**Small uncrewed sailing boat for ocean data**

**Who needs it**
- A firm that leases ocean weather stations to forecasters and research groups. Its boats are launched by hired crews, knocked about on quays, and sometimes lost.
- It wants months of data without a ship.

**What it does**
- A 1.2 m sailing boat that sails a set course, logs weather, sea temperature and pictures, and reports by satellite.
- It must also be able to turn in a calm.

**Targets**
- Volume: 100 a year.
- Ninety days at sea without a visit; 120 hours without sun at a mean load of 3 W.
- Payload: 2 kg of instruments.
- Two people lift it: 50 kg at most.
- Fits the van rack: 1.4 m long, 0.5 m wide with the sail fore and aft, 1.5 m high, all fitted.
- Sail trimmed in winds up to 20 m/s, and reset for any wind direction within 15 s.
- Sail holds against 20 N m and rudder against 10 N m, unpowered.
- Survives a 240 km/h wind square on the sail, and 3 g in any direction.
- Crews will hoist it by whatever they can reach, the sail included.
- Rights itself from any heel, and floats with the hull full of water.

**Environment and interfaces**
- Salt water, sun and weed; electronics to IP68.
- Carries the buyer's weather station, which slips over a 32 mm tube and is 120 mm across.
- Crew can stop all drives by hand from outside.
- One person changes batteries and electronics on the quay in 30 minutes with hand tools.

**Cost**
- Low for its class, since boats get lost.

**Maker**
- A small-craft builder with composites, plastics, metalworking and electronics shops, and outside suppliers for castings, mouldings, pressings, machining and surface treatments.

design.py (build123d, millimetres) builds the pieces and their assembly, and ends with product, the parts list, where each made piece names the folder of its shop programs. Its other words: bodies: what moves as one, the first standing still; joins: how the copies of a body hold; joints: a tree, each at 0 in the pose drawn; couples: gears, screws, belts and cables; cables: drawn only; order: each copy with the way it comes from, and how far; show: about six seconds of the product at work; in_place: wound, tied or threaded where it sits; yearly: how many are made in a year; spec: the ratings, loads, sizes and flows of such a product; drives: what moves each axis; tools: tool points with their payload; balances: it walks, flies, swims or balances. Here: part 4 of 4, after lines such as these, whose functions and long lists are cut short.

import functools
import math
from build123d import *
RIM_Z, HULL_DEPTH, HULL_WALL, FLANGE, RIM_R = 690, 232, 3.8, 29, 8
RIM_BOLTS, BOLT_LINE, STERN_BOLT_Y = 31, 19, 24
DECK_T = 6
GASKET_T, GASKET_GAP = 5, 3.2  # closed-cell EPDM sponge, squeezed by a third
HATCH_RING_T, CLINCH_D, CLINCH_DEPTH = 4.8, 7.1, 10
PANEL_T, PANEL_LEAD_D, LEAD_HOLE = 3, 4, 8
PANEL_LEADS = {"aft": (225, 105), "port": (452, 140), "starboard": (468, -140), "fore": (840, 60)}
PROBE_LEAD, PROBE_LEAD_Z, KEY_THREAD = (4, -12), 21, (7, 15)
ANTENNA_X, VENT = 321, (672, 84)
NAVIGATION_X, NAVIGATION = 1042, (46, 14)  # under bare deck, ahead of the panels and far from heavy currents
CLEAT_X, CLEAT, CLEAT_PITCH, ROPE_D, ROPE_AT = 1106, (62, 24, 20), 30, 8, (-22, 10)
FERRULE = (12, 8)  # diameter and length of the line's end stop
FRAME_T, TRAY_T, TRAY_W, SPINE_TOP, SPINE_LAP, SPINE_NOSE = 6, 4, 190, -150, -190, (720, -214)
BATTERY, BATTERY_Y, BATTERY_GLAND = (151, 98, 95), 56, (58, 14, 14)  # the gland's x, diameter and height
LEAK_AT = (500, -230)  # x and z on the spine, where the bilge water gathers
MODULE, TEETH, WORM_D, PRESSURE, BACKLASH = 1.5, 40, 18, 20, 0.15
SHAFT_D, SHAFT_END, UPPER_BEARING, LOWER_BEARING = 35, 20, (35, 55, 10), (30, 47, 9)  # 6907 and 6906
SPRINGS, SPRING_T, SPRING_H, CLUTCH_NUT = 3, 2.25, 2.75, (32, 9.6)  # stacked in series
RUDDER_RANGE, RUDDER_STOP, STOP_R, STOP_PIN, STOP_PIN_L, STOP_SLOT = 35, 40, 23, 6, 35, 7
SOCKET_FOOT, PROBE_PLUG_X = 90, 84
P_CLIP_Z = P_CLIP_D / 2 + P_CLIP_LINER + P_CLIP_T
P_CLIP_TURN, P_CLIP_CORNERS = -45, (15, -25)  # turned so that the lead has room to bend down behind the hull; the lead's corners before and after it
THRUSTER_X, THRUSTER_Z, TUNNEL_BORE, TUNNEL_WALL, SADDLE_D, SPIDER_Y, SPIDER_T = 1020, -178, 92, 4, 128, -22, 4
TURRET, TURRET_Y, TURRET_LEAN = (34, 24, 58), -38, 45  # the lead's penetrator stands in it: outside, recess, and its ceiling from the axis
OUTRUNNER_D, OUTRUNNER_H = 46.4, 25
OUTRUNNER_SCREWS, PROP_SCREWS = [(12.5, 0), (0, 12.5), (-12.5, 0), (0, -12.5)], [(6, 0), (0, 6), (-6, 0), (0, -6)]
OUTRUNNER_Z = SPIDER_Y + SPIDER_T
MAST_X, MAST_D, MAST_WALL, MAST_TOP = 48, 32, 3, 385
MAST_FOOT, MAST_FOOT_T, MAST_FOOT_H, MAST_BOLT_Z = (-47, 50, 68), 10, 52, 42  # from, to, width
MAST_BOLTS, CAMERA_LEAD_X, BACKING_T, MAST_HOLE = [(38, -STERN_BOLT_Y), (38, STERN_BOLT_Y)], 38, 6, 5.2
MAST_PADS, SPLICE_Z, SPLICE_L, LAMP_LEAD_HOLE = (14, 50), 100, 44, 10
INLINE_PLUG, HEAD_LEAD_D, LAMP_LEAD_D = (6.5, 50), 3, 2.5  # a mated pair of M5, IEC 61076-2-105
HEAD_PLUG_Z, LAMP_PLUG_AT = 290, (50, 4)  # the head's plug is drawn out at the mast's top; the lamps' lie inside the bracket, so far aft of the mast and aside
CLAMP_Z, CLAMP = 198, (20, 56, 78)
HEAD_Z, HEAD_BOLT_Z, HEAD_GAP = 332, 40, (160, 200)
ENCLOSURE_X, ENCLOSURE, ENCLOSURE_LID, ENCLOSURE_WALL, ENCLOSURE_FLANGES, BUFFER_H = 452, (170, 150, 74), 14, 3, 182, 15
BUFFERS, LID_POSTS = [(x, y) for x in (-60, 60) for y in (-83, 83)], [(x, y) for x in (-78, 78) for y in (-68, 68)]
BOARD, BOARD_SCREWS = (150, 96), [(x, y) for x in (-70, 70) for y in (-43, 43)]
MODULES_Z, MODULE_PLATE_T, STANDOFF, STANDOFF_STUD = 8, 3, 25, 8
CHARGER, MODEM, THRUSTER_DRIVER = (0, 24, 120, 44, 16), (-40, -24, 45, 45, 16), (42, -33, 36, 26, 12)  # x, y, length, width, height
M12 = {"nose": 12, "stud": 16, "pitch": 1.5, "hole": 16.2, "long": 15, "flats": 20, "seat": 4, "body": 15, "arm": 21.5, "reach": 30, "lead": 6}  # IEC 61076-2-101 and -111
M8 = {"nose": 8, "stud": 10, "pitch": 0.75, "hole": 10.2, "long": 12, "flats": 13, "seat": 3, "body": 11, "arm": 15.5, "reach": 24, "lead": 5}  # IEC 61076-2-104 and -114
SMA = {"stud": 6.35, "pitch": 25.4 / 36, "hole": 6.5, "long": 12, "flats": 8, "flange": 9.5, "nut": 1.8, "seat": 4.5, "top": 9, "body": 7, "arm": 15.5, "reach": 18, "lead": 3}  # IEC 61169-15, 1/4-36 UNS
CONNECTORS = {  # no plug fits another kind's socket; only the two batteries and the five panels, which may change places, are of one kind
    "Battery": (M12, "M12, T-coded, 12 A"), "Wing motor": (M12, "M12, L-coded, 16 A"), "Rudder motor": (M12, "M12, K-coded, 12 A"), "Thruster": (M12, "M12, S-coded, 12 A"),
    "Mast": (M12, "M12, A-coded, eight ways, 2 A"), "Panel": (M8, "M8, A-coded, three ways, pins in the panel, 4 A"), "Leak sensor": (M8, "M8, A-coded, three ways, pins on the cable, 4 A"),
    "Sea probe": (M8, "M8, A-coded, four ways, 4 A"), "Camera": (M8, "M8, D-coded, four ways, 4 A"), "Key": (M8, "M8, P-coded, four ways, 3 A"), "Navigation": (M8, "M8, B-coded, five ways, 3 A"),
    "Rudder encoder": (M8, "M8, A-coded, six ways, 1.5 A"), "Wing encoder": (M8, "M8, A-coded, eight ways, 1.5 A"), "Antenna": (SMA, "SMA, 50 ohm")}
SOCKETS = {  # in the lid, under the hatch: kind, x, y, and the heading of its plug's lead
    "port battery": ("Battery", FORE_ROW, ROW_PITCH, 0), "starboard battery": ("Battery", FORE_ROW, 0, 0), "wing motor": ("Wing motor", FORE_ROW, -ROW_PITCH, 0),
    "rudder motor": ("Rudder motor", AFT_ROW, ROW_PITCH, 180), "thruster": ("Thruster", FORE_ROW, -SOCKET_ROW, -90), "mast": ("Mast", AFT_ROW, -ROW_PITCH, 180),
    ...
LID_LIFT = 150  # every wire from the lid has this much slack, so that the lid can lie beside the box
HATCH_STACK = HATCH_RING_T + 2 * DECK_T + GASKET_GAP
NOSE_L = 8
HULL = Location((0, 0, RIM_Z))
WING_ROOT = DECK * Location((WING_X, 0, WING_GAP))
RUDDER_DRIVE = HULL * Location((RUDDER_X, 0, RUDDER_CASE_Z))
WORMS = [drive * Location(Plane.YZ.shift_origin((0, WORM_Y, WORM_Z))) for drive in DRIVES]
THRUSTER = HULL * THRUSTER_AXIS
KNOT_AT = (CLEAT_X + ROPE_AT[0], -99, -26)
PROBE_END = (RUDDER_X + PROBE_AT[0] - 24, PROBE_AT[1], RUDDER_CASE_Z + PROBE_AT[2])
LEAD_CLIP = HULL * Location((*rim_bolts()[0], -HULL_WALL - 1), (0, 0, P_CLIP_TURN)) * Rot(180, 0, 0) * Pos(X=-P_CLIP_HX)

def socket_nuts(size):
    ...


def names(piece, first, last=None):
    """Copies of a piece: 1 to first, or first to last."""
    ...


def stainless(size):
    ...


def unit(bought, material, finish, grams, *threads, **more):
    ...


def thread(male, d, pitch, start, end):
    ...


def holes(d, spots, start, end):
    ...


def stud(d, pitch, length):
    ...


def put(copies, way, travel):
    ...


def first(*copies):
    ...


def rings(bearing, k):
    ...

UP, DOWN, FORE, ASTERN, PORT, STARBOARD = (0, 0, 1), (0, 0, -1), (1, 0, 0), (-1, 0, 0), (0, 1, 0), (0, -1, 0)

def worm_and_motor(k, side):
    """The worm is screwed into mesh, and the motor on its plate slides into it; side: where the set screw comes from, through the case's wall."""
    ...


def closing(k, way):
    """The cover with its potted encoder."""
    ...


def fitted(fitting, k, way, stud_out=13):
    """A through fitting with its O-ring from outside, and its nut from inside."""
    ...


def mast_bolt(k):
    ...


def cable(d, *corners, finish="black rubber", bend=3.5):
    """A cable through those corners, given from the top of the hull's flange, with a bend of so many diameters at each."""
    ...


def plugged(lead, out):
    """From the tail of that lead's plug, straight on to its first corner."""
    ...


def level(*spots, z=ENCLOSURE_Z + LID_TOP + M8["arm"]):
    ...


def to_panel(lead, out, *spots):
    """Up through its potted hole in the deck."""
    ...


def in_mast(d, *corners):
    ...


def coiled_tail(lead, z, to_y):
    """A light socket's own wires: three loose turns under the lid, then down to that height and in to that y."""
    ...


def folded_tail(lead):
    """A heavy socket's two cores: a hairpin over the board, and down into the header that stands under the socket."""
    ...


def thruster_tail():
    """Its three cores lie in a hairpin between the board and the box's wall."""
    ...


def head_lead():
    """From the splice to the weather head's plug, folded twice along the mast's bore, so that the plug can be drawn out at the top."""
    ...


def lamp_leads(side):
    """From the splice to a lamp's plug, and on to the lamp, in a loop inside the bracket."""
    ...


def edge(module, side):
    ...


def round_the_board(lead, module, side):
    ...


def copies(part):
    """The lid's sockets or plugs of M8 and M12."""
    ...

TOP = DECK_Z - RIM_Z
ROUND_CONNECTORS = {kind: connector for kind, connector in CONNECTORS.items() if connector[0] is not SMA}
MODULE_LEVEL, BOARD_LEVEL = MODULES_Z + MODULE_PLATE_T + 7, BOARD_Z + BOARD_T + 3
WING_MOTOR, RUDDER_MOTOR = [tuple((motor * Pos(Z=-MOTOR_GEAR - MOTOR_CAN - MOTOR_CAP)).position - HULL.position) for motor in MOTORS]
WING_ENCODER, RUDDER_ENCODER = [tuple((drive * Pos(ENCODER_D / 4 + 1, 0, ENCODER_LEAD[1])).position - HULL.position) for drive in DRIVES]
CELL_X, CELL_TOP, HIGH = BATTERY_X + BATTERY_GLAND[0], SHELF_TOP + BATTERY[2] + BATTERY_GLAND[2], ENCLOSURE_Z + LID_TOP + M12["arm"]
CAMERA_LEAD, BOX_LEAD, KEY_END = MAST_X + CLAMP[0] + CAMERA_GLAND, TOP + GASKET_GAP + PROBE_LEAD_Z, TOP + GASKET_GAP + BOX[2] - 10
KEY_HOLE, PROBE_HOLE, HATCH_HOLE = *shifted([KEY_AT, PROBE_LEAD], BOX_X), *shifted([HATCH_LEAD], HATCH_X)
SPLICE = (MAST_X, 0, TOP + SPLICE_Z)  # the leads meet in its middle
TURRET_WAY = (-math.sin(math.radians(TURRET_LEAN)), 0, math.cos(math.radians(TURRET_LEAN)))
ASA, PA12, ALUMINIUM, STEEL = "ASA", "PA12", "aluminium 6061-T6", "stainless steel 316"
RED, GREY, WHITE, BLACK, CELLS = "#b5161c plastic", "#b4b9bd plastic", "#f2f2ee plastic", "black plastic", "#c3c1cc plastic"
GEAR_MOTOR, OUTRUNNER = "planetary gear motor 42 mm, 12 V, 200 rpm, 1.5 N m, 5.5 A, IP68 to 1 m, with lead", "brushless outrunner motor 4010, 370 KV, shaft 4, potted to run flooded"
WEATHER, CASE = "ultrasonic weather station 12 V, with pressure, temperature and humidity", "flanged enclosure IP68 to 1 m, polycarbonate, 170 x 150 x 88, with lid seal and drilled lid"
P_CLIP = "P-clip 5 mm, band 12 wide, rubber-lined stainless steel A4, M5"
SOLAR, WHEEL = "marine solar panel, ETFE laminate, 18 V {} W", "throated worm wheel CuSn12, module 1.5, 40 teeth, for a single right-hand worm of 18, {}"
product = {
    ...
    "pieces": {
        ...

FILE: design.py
        "Gear motor shaft": unit(GEAR_MOTOR, "steel C45", "steel", 12),
        "Thruster motor stator": unit(OUTRUNNER, "epoxy over copper and steel", BLACK, 80, *holes(3, OUTRUNNER_SCREWS, 0, 4.5)),
        "Thruster motor rotor": unit(OUTRUNNER, STEEL, "stainless steel", 52, *holes(3, PROP_SCREWS, OUTRUNNER_H, OUTRUNNER_H - 2)),
        "Wing worm wheel": unit(WHEEL.format("bore 32"), "phosphor bronze", "bronze", 260),
        "Rudder worm wheel": unit(WHEEL.format("with hub, bore 15, keyway and pin hole"), "phosphor bronze", "bronze", 410),
        **{f"{use} bearing {side} ring": unit(f"BEARING {size}-2RS, hardened stainless", "stainless steel 420", "stainless steel", weight)
           for use, size, grams in (("Upper", 6907, (30, 44)), ("Lower", 6906, (18, 27)), ("Worm", 6902, (6, 10)), ("Tip", 6001, (7, 15))) for side, weight in zip(("inner", "outer"), grams)},
        "Sealing cap": unit("rubber-covered sealing cap 20 x 4, nbr", "rubber NBR", "black rubber", 2),
        "Wing shaft seal": unit("rotary shaft seal 35 x 45 x 7, type A, nbr, stainless spring", "rubber NBR", "black rubber", 10),
        "Rudder shaft seal": unit("rotary shaft seal 15 x 26 x 7, type A, nbr, stainless spring", "rubber NBR", "black rubber", 5),
        "Rudder bush": unit("flanged plain bush 15 x 17 x 17, flange 23, low-swell plastic", "acetal (POM)", "dark grey plastic", 1.5),
        "Disc spring": unit("stainless disc spring DIN 2093 A, 40 x 20.4 x 2.25, free height 3.15, 3700 N as fitted", "stainless spring steel 301", "stainless steel", 16),
        "Clutch nut": unit("self-locking shaft nut GUK 20, M20 x 1, 32 x 9.6", STEEL, "stainless steel", 27, thread(False, SHAFT_END, 1, (0, 0, 0), (0, 0, CLUTCH_NUT[1]))),
        "Wing key": unit("parallel key DIN6885 A 6 x 6 x 28", STEEL, "stainless steel", 8), "Rudder key": unit("parallel key DIN6885 A 5 x 5 x 20", STEEL, "stainless steel", 4),
        "Stock clip": stainless("DIN6799 12"), "Blade pin": stainless("ISO2338 4x18"),
        "Stop pin": unit("hardened dowel pin 6 m6 x 35, stainless C1, ISO 8734", "stainless steel 420", "stainless steel", 8),
        "Encoder magnet": unit("encoder magnet 8 x 5, grade N42H, poled across", "neodymium", "nickel", 1.9),
        "Encoder potting": unit("polyurethane potting resin", "resin", BLACK, 6),
        "Panel lead potting": unit("polyurethane potting resin", "resin", BLACK, 0.25),
        "Buoyancy foam": unit("two-part closed-cell polyurethane buoyancy foam, 40 kg/m3, 21.5 litres", "foam", "#e6dca8 foam", 860),
        "Board standoff": unit("male-female hexagon standoff M3 x 25 + 8, 5.5 across flats", STEEL, "stainless steel", 5, stud(3, 0.5, STANDOFF_STUD), *holes(3, [(0, 0)], STANDOFF, STANDOFF - 6)),
        "Hatch standoff": unit("blind self-clinching standoff M4 x 20", STEEL, "stainless steel", 5, *holes(4, [(0, 0)], HATCH_STACK, HATCH_STACK - CLINCH_DEPTH)),
        "Anode": unit("zinc disc anode 40", "zinc", "zinc", 45),
        "Battery": unit("sealed LiFePO4 battery 12.8 V 16 Ah, 205 Wh, IP68, with moulded-in lead, protection, thermistor and 15 A fuse", "ABS", "dark blue plastic", 1750),
        "Battery strap": unit("webbing strap 25 with cam buckle", "fabric", "black fabric", 35),
        "Enclosure": unit(CASE, "PC", "light grey plastic", 295, *holes(3, BOARD_SCREWS, MODULES_Z, MODULES_Z - 6), *holes(4, LID_POSTS, ENCLOSURE[2], ENCLOSURE[2] - 10)),
        "Enclosure lid": unit(CASE, "PC", "clear", 110),
        **{f"{kind} socket": unit(f"panel socket {code}, IP68 to 1 m, with O-ring and wires", "brass C360", "nickel", 22 if size is M12 else 8, stud(size["stud"], size["pitch"], size["long"]),
                                  thread(True, size["nose"], 1, (0, 0, size["seat"]), (0, 0, size["seat"] + NOSE_L))) for kind, (size, code) in ROUND_CONNECTORS.items()},
        **{f"{kind} plug": unit(f"angled cable plug {code}, IP68 to 1 m", "PA6", BLACK, 18 if size is M12 else 8, thread(False, size["nose"], 1, (0, 0, size["seat"] + 1), (0, 0, size["seat"] + NOSE_L)))
           for kind, (size, code) in ROUND_CONNECTORS.items()},
        "Antenna socket": unit("bulkhead jack SMA, 50 ohm, 1/4-36 UNS, IP68 to 1 m, with O-ring and coaxial lead", "brass C360", "nickel", 5,
                               thread(True, SMA["stud"], SMA["pitch"], (0, 0, -ENCLOSURE_WALL), (0, 0, SMA["top"]))),
        "Antenna plug": unit("right-angle cable plug SMA, 50 ohm, IP68 to 1 m", "brass C360", "nickel", 6, thread(False, SMA["stud"], SMA["pitch"], (0, 0, SMA["seat"]), (0, 0, SMA["top"]))),
        "Antenna socket nut": unit("SMA panel nut 1/4-36 UNS, 8 across flats", "brass C360", "nickel", 0.4, thread(False, SMA["stud"], SMA["pitch"], (0, 0, 0), (0, 0, SMA["nut"]))),
        **{name: unit(f"panel nut M{size['stud']} x {size['pitch']}, {size['flats']} across flats", "brass C360", "nickel", grams, thread(False, size["stud"], size["pitch"], (0, 0, 0), (0, 0, 3)))
           for name, size, grams in (("Large socket nut", M12, 4), ("Small socket nut", M8, 2))},
        "Rubber mount": unit("rubber buffer mount 15 x 15 M4, stud 10 mm and tapped hole", "rubber NR", "black rubber", 8, stud(4, 0.7, 10), *holes(4, [(0, 0)], BUFFER_H, BUFFER_H - 6)),
        "Solar charger": unit("solar charger, five MPPT inputs, 14.2 V 3 A", "FR4", "blue plastic", 70),
        "Satellite modem": unit("Iridium short burst modem 5 V, 0.5 A peak", "FR4", "blue plastic", 36),
        "Navigation module": unit("GNSS receiver with patch antenna, inertial unit and compass, 3.3 V, potted, with lead", "ABS", BLACK, 35),
        "Thruster controller": unit("brushless speed controller 30 A, reversing, 7 to 26 V", "FR4", "blue plastic", 17),
        "Leak sensor": unit("bilge leak probe, two electrodes", "PVC", "blue plastic", 5),
        "Aft solar panel": unit(SOLAR.format(6), "PET", CELLS, 110), "Side solar panel": unit(SOLAR.format(4), "PET", CELLS, 70),
        "Hatch solar panel": unit(SOLAR.format(9), "PET", CELLS, 150), "Fore solar panel": unit(SOLAR.format(7), "PET", CELLS, 110),
        "Long penetrator": unit("potted cable penetrator M10 x 30", STEEL, "stainless steel", 21, stud(10, 1.5, 30)),
        "Short penetrator": unit("potted cable penetrator M10 x 10", STEEL, "black steel", 13, stud(10, 1.5, 10)),
        "Deck gland": unit("cable gland M10 x 13 for leads of 3.5 to 6, IP68", STEEL, "stainless steel", 15, stud(10, 1.5, 13)),
        "Key switch": unit("magnetic key stop switch M10, changeover reed contact 0.5 A, potted with lead, IP68", "PA6", BLACK, 6, stud(10, 1.5, 10),
                           thread(True, 12, 1, (0, 0, KEY_THREAD[0]), (0, 0, KEY_THREAD[1]))),
        "Magnetic key": unit("screw-on magnet cap M12 x 1 with locking patch", "PA6", BLACK, 6, thread(False, 12, 1, (0, 0, 0), (0, 0, KEY_THREAD[1] - KEY_THREAD[0]))),
        "Satellite antenna": unit("Iridium helical antenna, M10 bulkhead mount, IP68", STEEL, "stainless steel", 70, stud(10, 1.5, 13)),
        "Vent plug": unit("pressure test and vent plug M10", STEEL, "stainless steel", 16, stud(10, 1.5, 13)),
        "Sea temperature probe": unit("sea temperature probe Pt1000, 8 x 50, with bus converter", "titanium grade 2", "stainless steel", 10),
        "Weather head": unit(WEATHER, ASA, WHITE, 520),
        "Wind transducer": unit(WEATHER, ASA, "dark grey plastic", 8),
        "Camera": unit("serial camera module 12 V 1.5 W, with card", "ABS", BLACK, 45),
        "Lamp": unit("LED dome lamp 12 V 0.5 W, white, M12 stud, IP68", "acrylic", WHITE, 12, stud(12, 1.75, 10)),
        "Lamp lead grommet": unit("slit rubber sleeve grommet for a 10 mm hole, bore 6, 9 long", "rubber EPDM", "black rubber", 0.8),
        "Probe plug": unit("wet-mate in-line plug and socket, four ways, IP68", "rubber CR", "black rubber", 12),
        "Probe lead clip": unit(P_CLIP, STEEL, "stainless steel", 4.2), "Probe lead clip liner": unit(P_CLIP, "rubber EPDM", "black rubber", 0.6),
        "Weather head in-line plug": unit("moulded in-line plug and socket M5, four ways, 1 A, IP68", "TPU", BLACK, 4),
        "Lamp in-line plug": unit("moulded in-line plug and socket M5, three ways, 1 A, IP68", "TPU", BLACK, 4),
        "Mast splice": unit("moulded cable splice, one lead to three, IP68", "rubber CR", "black rubber", 8),
        "Rope knot": unit("stopper knot of the 8 mm polyester bow line", "fabric", "#e8e4d4 fabric", 10),  # tied in the bought line
        "Rope ferrule": unit("swaged end stop for 8 mm line", STEEL, "stainless steel", 4),
        **{name: unit(f"spacer sleeve {size}", STEEL, "stainless steel", grams) for name, size, grams in (("Rim sleeve", "5.3 x 8 x 13", 2.9), ("Post tie sleeve", "6.4 x 10 x 7", 2.6))},
        **{name: unit(f"headed spacer sleeve {size}", STEEL, "stainless steel", grams)
           for name, size, grams in (("Deck box sleeve", "4.3 x 7 x 9.2, head 12 x 1", 2.5), ("Mast foot sleeve", "5.3 x 8 x 16, head 15 x 1.5", 5.4))},
        **{name: unit(f"large washer ISO7093 {size} x 1", STEEL, "stainless steel", grams)
           for size, grams, uses in (("M4, 12", 0.8, ("Hatch washer",)), ("M5, 15", 1.2, ("Rim washer", "Flange washer", "Post tie washer"))) for name in uses},
        **{name: unit(f"bonded seal {size} x 1, stainless with nitrile lip", STEEL, "stainless steel", grams)  # ring and lip are one piece
           for size, grams, uses in (("M4, 4.5 x 7", 0.15, ("Deck box screw seal",)), ("M5, 5.7 x 9", 0.25, ("Collar screw seal", "Mast foot bolt seal", "Access screw seal")),
                                     ("M8, 8.7 x 14", 0.55, ("Keel bolt seal",))) for name in uses},
        "Fitting O-ring": {"bought": "ORING 11x1.5"}, "Keel sleeve O-ring": {"bought": "ORING 14.5x2"}, "Keel flange O-ring": {"bought": "ORING 14x1.5"},
        **{name: {"bought": size} for size, uses in {"INSERT M5x8": ("Cleat insert",), "INSERT M4x8": ("Deck box insert", "Camera box insert"),
                                                     "INSERT M3x6": ("Camera lid insert",)}.items() for name in uses},
        **{name: stainless(size) for size, uses in {
            "ISO4762 M3x6": ("Board screw", "Propeller screw"), "ISO4762 M3x8": ("Thruster motor screw",), "ISO4762 M3x20": ("Camera lid screw",),
            "ISO4762 M4x8": ("Mount screw",), "ISO4762 M4x10": ("Hatch screw",), "ISO4762 M4x12": ("Motor plate screw", "Cover screw"), "ISO4762 M4x16": ("Enclosure lid screw",),
            "ISO4762 M4x50": ("Clamp screw",), "ISO4762 M5x16": ("Tube screw",), "ISO4762 M5x25": ("Rim bolt",), "ISO4762 M5x35": ("Stern bolt", "Mast foot bolt"), "CLINCH M5": ("Post tie nut",),
            "ISO4762 M6x30": ("Anode bolt",), "ISO4762 M8x55": ("Ballast bolt",), "ISO7380 M4x20": ("Deck box screw",), "ISO7380 M5x60": ("Mast bolt",), "ISO7380 M5x16": ("Cleat screw", "Post tie screw"),
            "ISO7380 M5x8": ("Access screw",), "ISO7380 M5x30": ("Collar screw",), "ISO7380 M8x30": ("Keel bolt",), "ISO7380 M8x80": ("Cross bolt",), "ISO10642 M4x12": ("Gear motor screw",), "ISO4026 M4x6": ("Worm set screw",),
            "ISO10511 M4": ("Mount nut",), "ISO7040 M5": ("Rim nut", "Mast foot nut", "Mast nut"), "ISO7040 M6": ("Anode nut",), "ISO7040 M8": ("Ballast nut", "Cross nut"),
            "ISO4035 M10": ("Fitting nut",), "ISO4035 M12": ("Lamp nut",), "ISO7089 M4": ("Clamp washer", "Mount washer"), "ISO7089 M5": ("Mast washer",)}.items() for name in uses},
    },
    "bodies": {  # the wing's worm wheel and linings turn with it until the clutch slips
        "hull": ["Hull-1"],
        "wing": ["Wing shaft-1", "Wing key-1", "Clutch hub-1", *names("Friction disc", 2), "Wing worm wheel-1", "Pressure plate-1", *names("Disc spring", SPRINGS), "Clutch nut-1", "Encoder magnet-1",
                 "Upper bearing inner ring-1", "Lower bearing inner ring-1", "Spar-1", *names("Spar plug", 2), "Root rib-1", "Root block-1", "Knuckle rib-1", "Tip rib-1", "Fore core-1", "Aft core-1", "Top core-1",
                 "Port wing skin-1", "Starboard wing skin-1", "Wing hub-1", *names("Root plate", 2), "Cross bolt-1", "Cross nut-1"],
        "wing worm": ["Worm-1", "Worm set screw-1", "Gear motor shaft-1", "Worm bearing inner ring-1", "Tip bearing inner ring-1"],
        "rudder": ["Rudder stock-1", "Rudder key-1", "Rudder worm wheel-1", "Stop pin-1", "Stock clip-1", "Encoder magnet-2", "Rudder blade-1", *names("Blade pin", 2)],
        "rudder worm": ["Worm-2", "Worm set screw-2", "Gear motor shaft-2", "Worm bearing inner ring-2", "Tip bearing inner ring-2"],
        "propeller": ["Thruster motor rotor-1", "Propeller-1", *names("Propeller screw", 4)],
    },
    # Screws in metal threads and inserts get a medium thread lock that spares plastics; all other bolts have lock nuts.
    # The wing's upper inner ring is pressed on to a depth gauge, and its outer ring floats. Each gear case is shut with flange sealant.
    "joins": [
        *[[copy, "Hull-1", "glue"] for copy in ("Spine-1", "Aft bulkhead-1", "Mid bulkhead-1", "Fore bulkhead-1", "Stern foam-1", "Buoyancy foam-1", "Drive bed-1", "Thruster tunnel-1", "Rudder socket-1", "Skeg-1",
                                                *names("Keel pad", 2))],
        *[[f"{frame} bulkhead-1", "Spine-1", "glue"] for frame in ("Aft", "Mid", "Fore")],
        *[[copy, frame, "glue"] for piece in ("Battery shelf", "Keel pad", "Keel bar") for copy in names(piece, 2) for frame in ("Mid bulkhead-1", "Fore bulkhead-1")],
        *[[copy, "Spine-1", "glue"] for copy in (*names("Battery shelf", 2), "Leak sensor-1")], *[[f"Keel bar-{k}", f"Keel pad-{k}", "glue"] for k in (1, 2)],
        *[["Electronics tray-1", other, "glue"] for other in ("Spine-1", "Aft bulkhead-1", "Mid bulkhead-1")],
        *[[f"Battery strap-{k}", f"{other}-{k}", "tie"] for k in (1, 2) for other in ("Battery", "Battery shelf")],  # drawn tight by its cam buckle
        ["Keel fin-1", "Keel flange-1", "weld"], ["Port fairing-1", "Starboard fairing-1", "glue"], *[[f"{side} fairing-1", "Keel flange-1", "glue"] for side in ("Port", "Starboard")],
        *[["Rudder tube-1", other, "glue"] for other in ("Rudder socket-1", "Hull-1", "Skeg-1")], ["Sea temperature probe-1", "Skeg-1", "glue"], ["Rudder blade-1", "Rudder stock-1", "glue"],
        ["Probe plug-1", "Skeg-1", "glue"],  # only the probe's half is bedded, and the lead's half pulls off astern; the two are drawn as one
        *[[copy, "Rudder tube-1", "press"] for copy in names("Rudder bush", 2) + names("Rudder shaft seal", 2)],
        *[[pin, "Rudder stock-1", "press"] for pin in names("Blade pin", 2)], ["Stop pin-1", "Rudder worm wheel-1", "press"], ["Stock clip-1", "Rudder stock-1", "snap"],
        ["Encoder magnet-1", "Wing shaft-1", "glue"], ["Encoder magnet-2", "Rudder stock-1", "glue"],
        *[[f"{end} bearing inner ring-1", "Wing shaft-1", "press"] for end in ("Upper", "Lower")], ["Lower bearing outer ring-1", "Bearing tube-1", "glue"],
        *[[f"{piece}-{k}", f"{seat}-{k}", how] for piece, seat, how in (("Sealing cap", "Gear case", "press"), ("Encoder board", "Drive cover", "glue"), ("Encoder potting", "Drive cover", "glue")) for k in (1, 2)],
        *[[f"{end} bearing outer ring-{k}", f"Gear case-{k}", "glue"] for end in ("Worm", "Tip") for k in (1, 2)], *[[f"Worm bearing inner ring-{k}", f"Worm-{k}", "press"] for k in (1, 2)],
        *[[copy, "Post tie-1", "press"] for copy in names("Post tie nut", 3)],
        *[[seal, "Seal collar-1", "press"] for seal in names("Wing shaft seal", 2)],
        *[[copy, "Spar-1", "glue"] for copy in (*names("Spar plug", 2), "Root rib-1", "Root block-1", "Knuckle rib-1", "Wing hub-1")],
        *[[copy, f"{side} wing skin-1", "glue"] for side in ("Port", "Starboard") for copy in ("Root rib-1", "Root block-1", "Knuckle rib-1", "Tip rib-1", "Fore core-1", "Aft core-1", "Top core-1")],
        ["Port wing skin-1", "Starboard wing skin-1", "glue"],
        *[[copy, "Deck-1", "glue"] for copy in ("Aft solar panel-1", *names("Side solar panel", 2), "Fore solar panel-1", "Hatch ring-1", "Mast foot-1", "Bow cleat-1", "Navigation module-1")],
        *[[copy, "Deck-1", "glue"] for copy in names("Deck box sleeve", 4) + names("Mast foot sleeve", 2) + names("Panel lead potting", 4)], ["Panel lead potting-5", "Hatch-1", "glue"],
        *[[copy, "Mast foot-1", "glue"] for copy in names("Mast foot sleeve", 2)], ["Deck box gasket-1", "Deck box-1", "glue"],  # the gasket is self-adhesive
        *[[standoff, "Hatch ring-1", "press"] for standoff in names("Hatch standoff", 20)],
        ["Hatch solar panel-1", "Hatch-1", "glue"], ["Camera window-1", "Camera lid-1", "glue"], ["Camera-1", "Camera box-1", "glue"], ["Lamp lead grommet-1", "Lamp bracket-1", "glue"],
        ["Rope ferrule-1", "Bow cleat-1", "glue"],
        *[[f"{module}-1", "Module plate-1", "glue"] for module in ("Solar charger", "Satellite modem", "Thruster controller")],
        *[[copy, host, "press"] for piece, count, host in (("Cleat insert", 2, "Bow cleat-1"), ("Deck box insert", 4, "Deck box-1"),
                                                           ("Camera box insert", 4, "Camera box-1"), ("Camera lid insert", 4, "Camera box-1")) for copy in names(piece, count)],  # knurled and melted in
    ],
    "joints": [
        {"name": "wing", "type": "hinge", "on": "hull", "moves": "wing", "at": list(WING_ROOT.position), "axis": UP},
        {"name": "wing worm", "type": "hinge", "on": "hull", "moves": "wing worm", "at": list(WORMS[0].position), "axis": FORE},
        {"name": "rudder", "type": "hinge", "on": "hull", "moves": "rudder", "at": list(RUDDER_DRIVE.position), "axis": UP, "range": [-RUDDER_RANGE, RUDDER_RANGE]},
        {"name": "rudder worm", "type": "hinge", "on": "hull", "moves": "rudder worm", "at": list(WORMS[1].position), "axis": FORE},
        {"name": "thruster", "type": "hinge", "on": "hull", "moves": "propeller", "at": list(THRUSTER.position), "axis": PORT},
    ],
    "couples": [
        {"follows": "wing worm", "drive": "wing", "ratio": -TEETH, "between": ["Worm-1", "Wing worm wheel-1"]},
        {"follows": "rudder worm", "drive": "rudder", "ratio": TEETH, "between": ["Worm-2", "Rudder worm wheel-1"]},
    ],
    # Worm drives, packed with polyglycol worm grease: 1.5 N m x 40 gives 18.6 N m at a friction of 0.17 (efficiency 0.31), and 14.4 at 0.24. The bridges' limits are 5.6 and 4 A.
    # The wheels' flanks bear 215 MPa at 12 N m and 290 at 22. The thruster gives 15 N at 3000 rpm.
    # The clutch nut is set until the wing slips at a measured 22 N m: two greased linings at a radius of 23.2, with 3700 N at a friction of 0.13 and 5900 N at 0.08. Wear of 0.1 takes 8 % off.
    "drives": [
        {"joint": "wing", "by": ["Motor gearbox-1", "Gear motor shaft-1"], "rated": 12, "peak": 15, "speed": 30},
        {"joint": "rudder", "by": ["Motor gearbox-2", "Gear motor shaft-2"], "rated": 5, "peak": 10, "speed": 30},
        {"joint": "thruster", "by": ["Thruster motor stator-1", "Thruster motor rotor-1"], "rated": 0.15, "peak": 0.18, "speed": 18000},
    ],
    "tools": [{"on": "Electronics tray-1", "at": [ENCLOSURE_X, 0, RIM_Z + SPINE_TOP + TRAY_T], "payload_kg": 2}],
    "balances": True,  # it floats, and rights itself from any heel
    # Supply: five solar panels (18 V, 30 W, 1.7 A) feed the charger (14.2 V, 3 A), which feeds two sealed batteries in parallel (12.8 V, 410 Wh).
    # Each battery has a 10 A fuse at the board's inlet, no more than its plug (12 A) and header (10 A) bear, and its own 15 A fuse for a short in the lead. The charger's branch has one of 5 A.
    # Rails on the controller board, all from +BATT, 12.8 V: VAUX, 1.1 A resettable, feeds only +5V (1 A, modem) and +3V3 (0.25 A, processor); each encoder and the navigation module has its own 3.3 V regulator.
    # Weather head, lamps, camera and sea probe each have a resettable 0.35 A fuse and a switch. VMOT, behind the key's transistor, feeds VSTEER and VTHRUST, each through its own 10 A fuse.
    # Stop: the magnetic key holds the VMOT transistor on; taken off, its contact opens and a second one clamps the gate, which cuts all three drives. Cable 8.
    # Rudder motor, 4 A peak: bridge U4 on VSTEER, cable 1. Rudder encoder: pulse input, cable 2.
    # Wing encoder: pulse input, cable 3. Wing motor, 5.6 A peak: bridge U5 on VSTEER, cable 4. The worms lock themselves, so there are no brakes.
    # Thruster, 7 A peak, no encoder: its own controller on VTHRUST, cable 5. A shunt and a switch cut it at 8 A, and it runs only while the worms stand, so 10.5 A is the most in all.
    # Batteries: cables 6 and 7. Sea probe: cable 9, camera: cable 10, both on the side bus (RS-485). Weather head, on a bus of its own, and lamps: cable 11 to the splice in the mast.
    # Antenna: coaxial cable 12 to the modem. Navigation module: serial port, cable 13. Leak sensor: digital input, cable 14. Panels: cables 15 to 19.
    # Every lead ends in a coded plug on the enclosure's lid, under the hatch. The enclosure is wired on the bench with its lid beside it, and shut; it and the batteries come out through the hatch.
    # Weather head and lamps each have an in-line plug, and are changed without opening the hull.
    # The wing's drive comes out with the deck, once the leads and the probe's plug are parted and the tie's three screws and sleeves are out.
    "cables": [
        cable(5, *plugged("rudder motor", 10), (RUDDER_MOTOR[0] + 10, *RUDDER_MOTOR[1:]), RUDDER_MOTOR),
        cable(4, *plugged("rudder encoder", 16), *level((305, 99)), (280, 80, -12), (235, *RUDDER_ENCODER[1:]), RUDDER_ENCODER),
        cable(4, *plugged("wing encoder", 23), *level((640, 106), (690, 76), (815, 52)), (815, 52, WING_ENCODER[2]), (815, *WING_ENCODER[1:]), WING_ENCODER),
        cable(5, *plugged("wing motor", 90), *level((690, -66), (790, -62), (946, WING_MOTOR[1]), z=HIGH), (946, *WING_MOTOR[1:]), WING_MOTOR),
        cable(5, *plugged("thruster", 19), *level((640, -108), (690, -78), (800, -76), (962, -48), z=HIGH), Vector(THRUSTER_X, TURRET_Y, THRUSTER_Z) + Vector(TURRET_WAY) * 88,
              (THRUSTER_X, TURRET_Y, THRUSTER_Z), (THRUSTER_X, OUTRUNNER_Z, THRUSTER_Z)),
        *[cable(6, *plugged(f"{name} battery", 14), *level((600, side * BATTERY_Y), (CELL_X, side * BATTERY_Y), z=-66), (CELL_X, side * BATTERY_Y, CELL_TOP))
          for name, side in (("port", 1), ("starboard", -1))],
        cable(4, *plugged("key", 18), *level((335, -101), KEY_HOLE), (*KEY_HOLE, KEY_END)),
        cable(5, *plugged("sea probe", 24), *level((320, -107), PROBE_HOLE), *level(PROBE_HOLE, (215, PROBE_HOLE[1]), z=BOX_LEAD), (120, -32, 58), (50, -45, 64), (-12, -45, 47), (-70, -36, 8),
              (-52, -30, -20), *[(LEAD_CLIP * Pos(0, y, P_CLIP_Z)).position - HULL.position for y in P_CLIP_CORNERS], (42, *PROBE_END[1:]), (PROBE_PLUG_X, *PROBE_END[1:])),

        cable(5, *plugged("camera", 31), *level((260, -114)), *level((190, -60), (100, -60), (MAST_X + CAMERA_LEAD_X, 0), z=-30), (MAST_X + CAMERA_LEAD_X, 0, TOP + 42), (CAMERA_LEAD, 0, TOP + 105),
              (CAMERA_LEAD, 0, TOP + CLAMP_Z - 7)),
        cable(5, *plugged("mast", 116), *level((205, -48), (95, -48), z=HIGH), (MAST_X, 0, -31), (MAST_X, 0, TOP + 26), (MAST_X - 7.5, 0, TOP + MAST_BOLT_Z - 3),
              (MAST_X - 7.5, 0, TOP + MAST_BOLT_Z + 10), (MAST_X, 0, SPLICE[2] - SPLICE_L / 2 - 10), SPLICE),
        cable(3, *plugged("antenna", 18), *level((350, -95), (ANTENNA_X, 0)), (ANTENNA_X, 0, TOP - 13)),
        cable(4, *plugged("navigation", 16), *level((635, 99), (690, 66), (770, 50), (850, 0), (960, 0)), *level((1000, 0), (NAVIGATION_X - NAVIGATION[0] / 2, 0), z=GASKET_GAP - NAVIGATION[1] / 2)),
        cable(3, *plugged("leak sensor", 21), (487, -104, -190), *level((LEAK_AT[0], -50), (LEAK_AT[0], -FRAME_T / 2 - 16), z=LEAK_AT[1] + 3)),
        to_panel("aft", 24, PANEL_LEADS["aft"]), to_panel("port", 57), to_panel("starboard", 57), to_panel("fore", 29, (645, 112), (690, 88), PANEL_LEADS["fore"]),
        cable(PANEL_LEAD_D, *plugged("hatch panel", 70), *level((488, -35), (488, HATCH_HOLE[1]), HATCH_HOLE), (*HATCH_HOLE, TOP + GASKET_GAP + DECK_T)),  # slack to lift the hatch
        cable(5, (PROBE_PLUG_X, *PROBE_END[1:]), PROBE_END),
        head_lead(), in_mast(HEAD_LEAD_D, (0, 0, HEAD_PLUG_Z), (0, 0, HEAD_Z), (7, 0, HEAD_Z + 25), (7, 0, MAST_TOP)), *lamp_leads(1), *lamp_leads(-1),
        *[core for lead in ("port battery", "starboard battery", "wing motor", "rudder motor", "mast") for core in folded_tail(lead)],
        *[coiled_tail(lead, BOARD_LEVEL, math.copysign(BOARD[1] / 2, y)) for lead, (kind, x, y, heading) in SOCKETS.items() if CONNECTORS[kind][0] is M8 and kind != "Panel"],
        *[coiled_tail(lead, MODULE_LEVEL, edge(CHARGER, math.copysign(1, y))) for lead, (kind, x, y, heading) in SOCKETS.items() if kind == "Panel"],
        coiled_tail("antenna", MODULE_LEVEL, edge(MODEM, -1)), thruster_tail(),
        round_the_board("charger", CHARGER, 1), round_the_board("modem", MODEM, -1), *[round_the_board(f"thruster {lead}", THRUSTER_DRIVER, -1) for lead in ("pulse", "power")],
        cable(ROPE_D, (KNOT_AT[0], FERRULE[1], TOP + ROPE_AT[1]), (*KNOT_AT[:2], TOP + ROPE_AT[1]), (*KNOT_AT[:2], KNOT_AT[2] - 26), finish="#e8e4d4 fabric"),
    ],
    "order": [
        first("Hull-1"),
        *[step for k in range(1, 7) for step in ({"group": f"keel sleeve {k}", "steps": [first(f"Keel sleeve-{k}"), put(f"Keel sleeve O-ring-{k}", DOWN, 10)]}, put(f"@keel sleeve {k}", UP, 250))],
        {"group": "frame", "steps": [
            first("Spine-1"), put(["Aft bulkhead-1", "Mid bulkhead-1", "Fore bulkhead-1"], UP, 100), put(names("Keel bar", 2), ASTERN, 190), put(names("Keel pad", 2), DOWN, 20),
            put(names("Battery shelf", 2), UP, 230)]},
        put("@frame", UP, 250), put(["Rudder socket-1", "Drive bed-1", "Leak sensor-1"], UP, 250),
        {"group": "tray", "steps": [first("Electronics tray-1"), put(names("Rubber mount", 4), UP, 15), put(names("Mount nut", 4), DOWN, 10)]}, put("@tray", UP, 170),
        put("Skeg-1", DOWN, 130), put("Sea temperature probe-1", ASTERN, 80), put("Probe plug-1", ASTERN, 30),
        {"group": "thruster", "steps": [
            first("Thruster tunnel-1"), *fitted("Short penetrator-3", 5, [-v for v in TURRET_WAY]), put(["Thruster motor stator-1", "Thruster motor rotor-1"], PORT, 120),
            put(names("Thruster motor screw", 4), STARBOARD, 80), put("Propeller-1", PORT, 120), put(names("Propeller screw", 4), PORT, 90)]},
        put("@thruster", UP, 250), put("Stern foam-1", UP, 210), {"put": ["Buoyancy foam-1"], "in_place": "poured"},
        {"group": "keel", "steps": [
            first("Keel fin-1"), put("Keel flange-1", UP, 15),
            put("Ballast half-1", PORT, 60), put("Ballast half-2", STARBOARD, 60), put(names("Ballast bolt", 2), STARBOARD, 80), put(names("Ballast nut", 2), PORT, 30),
            put("Port fairing-1", PORT, 60), put("Starboard fairing-1", STARBOARD, 60),
            put("Anode-1", PORT, 20), put("Anode-2", STARBOARD, 20), put("Anode bolt-1", STARBOARD, 40), put("Anode nut-1", PORT, 15)]},
        put(names("Keel flange O-ring", 6), DOWN, 10), put("@keel", DOWN, 20), put(names("Keel bolt seal", 6), DOWN, 10), put(names("Keel bolt", 6), DOWN, 40),
        {"group": "rudder drive", "steps": [
            first("Rudder tube-1"), put("Rudder bush-1", UP, 40), put("Rudder bush-2", DOWN, 20), put("Rudder shaft seal-1", UP, 25), put("Rudder shaft seal-2", UP, 15), put("Thrust washer-1", UP, 10),
            put("Rudder stock-1", UP, 260), put("Rudder key-1", FORE, 10), put("Gear case-2", UP, 70), put(names("Tube screw", 5, 8), UP, 60), put(rings("Tip bearing", 2), FORE, 90),
            put("Rudder worm wheel-1", UP, 60), put("Stop pin-1", UP, 40), {"put": ["Stock clip-1"], "path": [[0, -19, 0], [0, 0, 30]]},
            *worm_and_motor(2, PORT), *closing(2, UP)]},
        put("@rudder drive", UP, 320), put("Rudder blade-1", DOWN, 130), put(names("Blade pin", 2), PORT, 30),
        {"group": "deck", "steps": [
            first("Deck-1"), {"group": "hatch ring", "steps": [first("Hatch ring-1"), put(names("Hatch standoff", 20), DOWN, 25)]}, put("@hatch ring", DOWN, 25),
            put(["Backing plate-1", "Navigation module-1"], DOWN, 10), put(["Aft solar panel-1", *names("Side solar panel", 2), "Fore solar panel-1", "Mast foot-1"], UP, 10),
            {"put": names("Panel lead potting", 4), "in_place": "poured"}, *fitted("Deck gland-1", 9, DOWN), *fitted("Deck gland-2", 10, DOWN), put(names("Deck box sleeve", 4), DOWN, 15),
            put(names("Mast foot sleeve", 2), UP, 70), put(names("Mast foot bolt seal", 2), UP, 60), put(names("Mast foot bolt", 2), UP, 80), put(names("Mast foot nut", 2), DOWN, 15),
            put(names("Fitting O-ring", 2), UP, 50), put(names("Long penetrator", 2), UP, 80), put(names("Fitting nut", 2), DOWN, 15),
            {"group": "deck box", "steps": [first("Deck box-1"), put(names("Deck box insert", 4), DOWN, 15), *fitted("Short penetrator-2", 4, ASTERN), *fitted("Key switch-1", 6, UP),
                                            put("Deck box gasket-1", DOWN, 10)]},
            put("@deck box", UP, 15), put(names("Deck box screw seal", 4), DOWN, 10), put(names("Deck box screw", 4), DOWN, 25), *fitted("Satellite antenna-1", 7, UP), *fitted("Vent plug-1", 8, UP),
            {"group": "cleat", "steps": [first("Bow cleat-1"), put(names("Cleat insert", 2), DOWN, 15)]}, put("@cleat", UP, 10), put(names("Cleat screw", 2), DOWN, 20),
            {"group": "wing drive", "steps": [
                first("Bearing tube-1"), {"group": "wing shaft", "steps": [first("Wing shaft-1"), put(rings("Upper bearing", 1), DOWN, 210)]}, put("@wing shaft", UP, 220),
                put(rings("Lower bearing", 1), DOWN, 70), put("Wing key-1", FORE, 15), put("Gear case-1", DOWN, 70), put(names("Tube screw", 4), DOWN, 60), put(rings("Tip bearing", 1), FORE, 90),
                *[put(copy, DOWN, 60) for copy in ("Clutch hub-1", "Friction disc-1", "Wing worm wheel-1", "Friction disc-2", "Pressure plate-1", *names("Disc spring", SPRINGS), "Clutch nut-1")],
                *worm_and_motor(1, STARBOARD), *closing(1, DOWN),
                {"group": "post tie", "steps": [first("Post tie-1"), put(names("Post tie nut", 3), FORE, 10)]}, put("@post tie", UP, 170)]},
            put("@wing drive", DOWN, 130), put("Collar gasket-1", UP, 120),
            {"group": "collar", "steps": [first("Seal collar-1"), put("Wing shaft seal-1", UP, 20), put("Wing shaft seal-2", UP, 12)]}, put("@collar", UP, 130),
            put(names("Collar screw seal", 6), UP, 20), put(names("Collar screw", 6), UP, 40)]},
        put(names("Rim sleeve", RIM_BOLTS), UP, 15), put("Deck gasket-1", UP, 15), put("@deck", UP, 240),
        put(names("Rim washer", RIM_BOLTS), UP, 10), put(names("Rim bolt", RIM_BOLTS - 2) + names("Stern bolt", 2), UP, 40),
        put(names("Flange washer", RIM_BOLTS), DOWN, 15), put(["Probe lead clip-1", "Probe lead clip liner-1"], DOWN, 15), put(names("Rim nut", RIM_BOLTS), DOWN, 15),
        *[{"put": names(f"Post tie {part}", 3), "path": [[-110, 0, 0], [0, 0, 80]]} for part in ("sleeve", "washer", "screw")],  # through the hatch
        *[{"put": [f"Battery-{k}"], "path": [[0, 0, 80], [-100, 0, 0], [0, -side * 12, 0], [0, 0, 160]]} for k, side in ((1, 1), (2, -1))], {"put": names("Battery strap", 2), "in_place": "threaded"},
        {"group": "electronics", "steps": [
            first("Enclosure-1"), put("Module plate-1", UP, 70), put(["Solar charger-1", "Satellite modem-1", "Thruster controller-1"], UP, 70), put(names("Board standoff", 4), UP, 75),
            {"group": "lid", "steps": [  # it lies beside the box, and its wires go to the modules before the board covers them
                first("Enclosure lid-1"), put(copies("socket"), UP, 20), put(names("Large socket nut", len(socket_nuts(M12))) + names("Small socket nut", len(socket_nuts(M8))), DOWN, 15),
                put("Antenna socket-1", DOWN, 25), put("Antenna socket nut-1", UP, 15)]},
            put("Controller board-1", UP, 45), put(names("Board screw", 4), UP, 45), put("@lid", UP, LID_LIFT), put(names("Enclosure lid screw", 4), UP, 30)]},
        put("@electronics", UP, 160), put(names("Mount washer", 4), UP, 150), put(names("Mount screw", 4), UP, 155), put([*copies("plug"), "Antenna plug-1"], UP, 12),
        {"group": "hatch", "steps": [first("Hatch-1"), put("Hatch solar panel-1", UP, 10), {"put": ["Panel lead potting-5"], "in_place": "poured"}]},
        put("Hatch gasket-1", UP, 15), put("@hatch", UP, 15), put(names("Hatch washer", 20), UP, 10), put(names("Hatch screw", 20), UP, 15),
        put("Mast splice-1", UP, 10), put("Mast-1", UP, 130), *mast_bolt(1),
        {"group": "camera", "steps": [
            first("Camera box-1"), put(names("Camera box insert", 4), ASTERN, 15), put(names("Camera lid insert", 4), FORE, 15), *fitted("Short penetrator-1", 3, DOWN), put("Camera-1", FORE, 60),
            put("Camera gasket-1", FORE, 20), put("Camera lid-1", FORE, 20), put("Camera window-1", FORE, 10), put(names("Camera lid screw", 4), FORE, 30)]},
        put("Mast clamp-1", FORE, 25), put("Mast clamp-2", ASTERN, 25), put("@camera", FORE, 10), put("Lamp bracket-1", ASTERN, 10), put(names("Clamp washer", 4), ASTERN, 40),
        put(names("Clamp screw", 4), ASTERN, 85), put("Lamp lead grommet-1", ASTERN, 45),
        put("Lamp-1", STARBOARD, 15), put("Lamp-2", PORT, 15), put("Lamp nut-1", PORT, 12), put("Lamp nut-2", STARBOARD, 12), put(names("Lamp in-line plug", 2), ASTERN, 15),
        put("Weather head in-line plug-1", UP, MAST_TOP - HEAD_PLUG_Z + INLINE_PLUG[1]),  # mated above the mast, then lowered into it
        put(["Weather head-1", *names("Wind transducer", 4)], UP, 60), *mast_bolt(2),
        {"group": "wing", "steps": [
            first("Spar-1"), put("Spar plug-1", UP, 10), put("Spar plug-2", DOWN, 95), put("Root block-1", DOWN, 60), put("Root rib-1", DOWN, 35), put("Knuckle rib-1", UP, 25), put("Port wing skin-1", PORT, 40),
            put(["Tip rib-1", "Fore core-1", "Aft core-1", "Top core-1"], STARBOARD, 60), put("Starboard wing skin-1", STARBOARD, 40), put("Wing hub-1", DOWN, 70)]},
        put("@wing", UP, 150), put("Root plate-1", STARBOARD, 10), put("Root plate-2", PORT, 10), put("Cross bolt-1", STARBOARD, 90), put("Cross nut-1", PORT, 15),
        put("Rope ferrule-1", PORT, 20), {"put": ["Rope knot-1"], "in_place": "tied"}, put("Magnetic key-1", UP, 12),
    ],
    "show": [
        {"move": {"wing": 50, "rudder": 25}, "seconds": 1.7},
        {"move": {"wing": -10, "rudder": -35, "thruster": 1440}, "seconds": 2},
        {"move": {"wing": -60, "rudder": 0, "thruster": 2880}, "seconds": 1.7},
        {"move": {"wing": -130, "rudder": 35}, "seconds": 2.3},
    ],
    "spec": {
        "size": [1200, None, None], "grams": 40000,
        "volts": 12.8, "watts": 3, "ip": 68, "run_hours": 120, "use": "outdoor, wet, salt water",
        "loads": [  # a wind of 240 km/h square on the wing, and the torques that wing and rudder hold
            {"on": "Spar-1", "newtons": 870, "way": STARBOARD, "at": list((WING_ROOT * Pos(Z=320)).position)}, {"joint": "wing", "newton_metres": 20}, {"joint": "rudder", "newton_metres": 10}],
    },
}
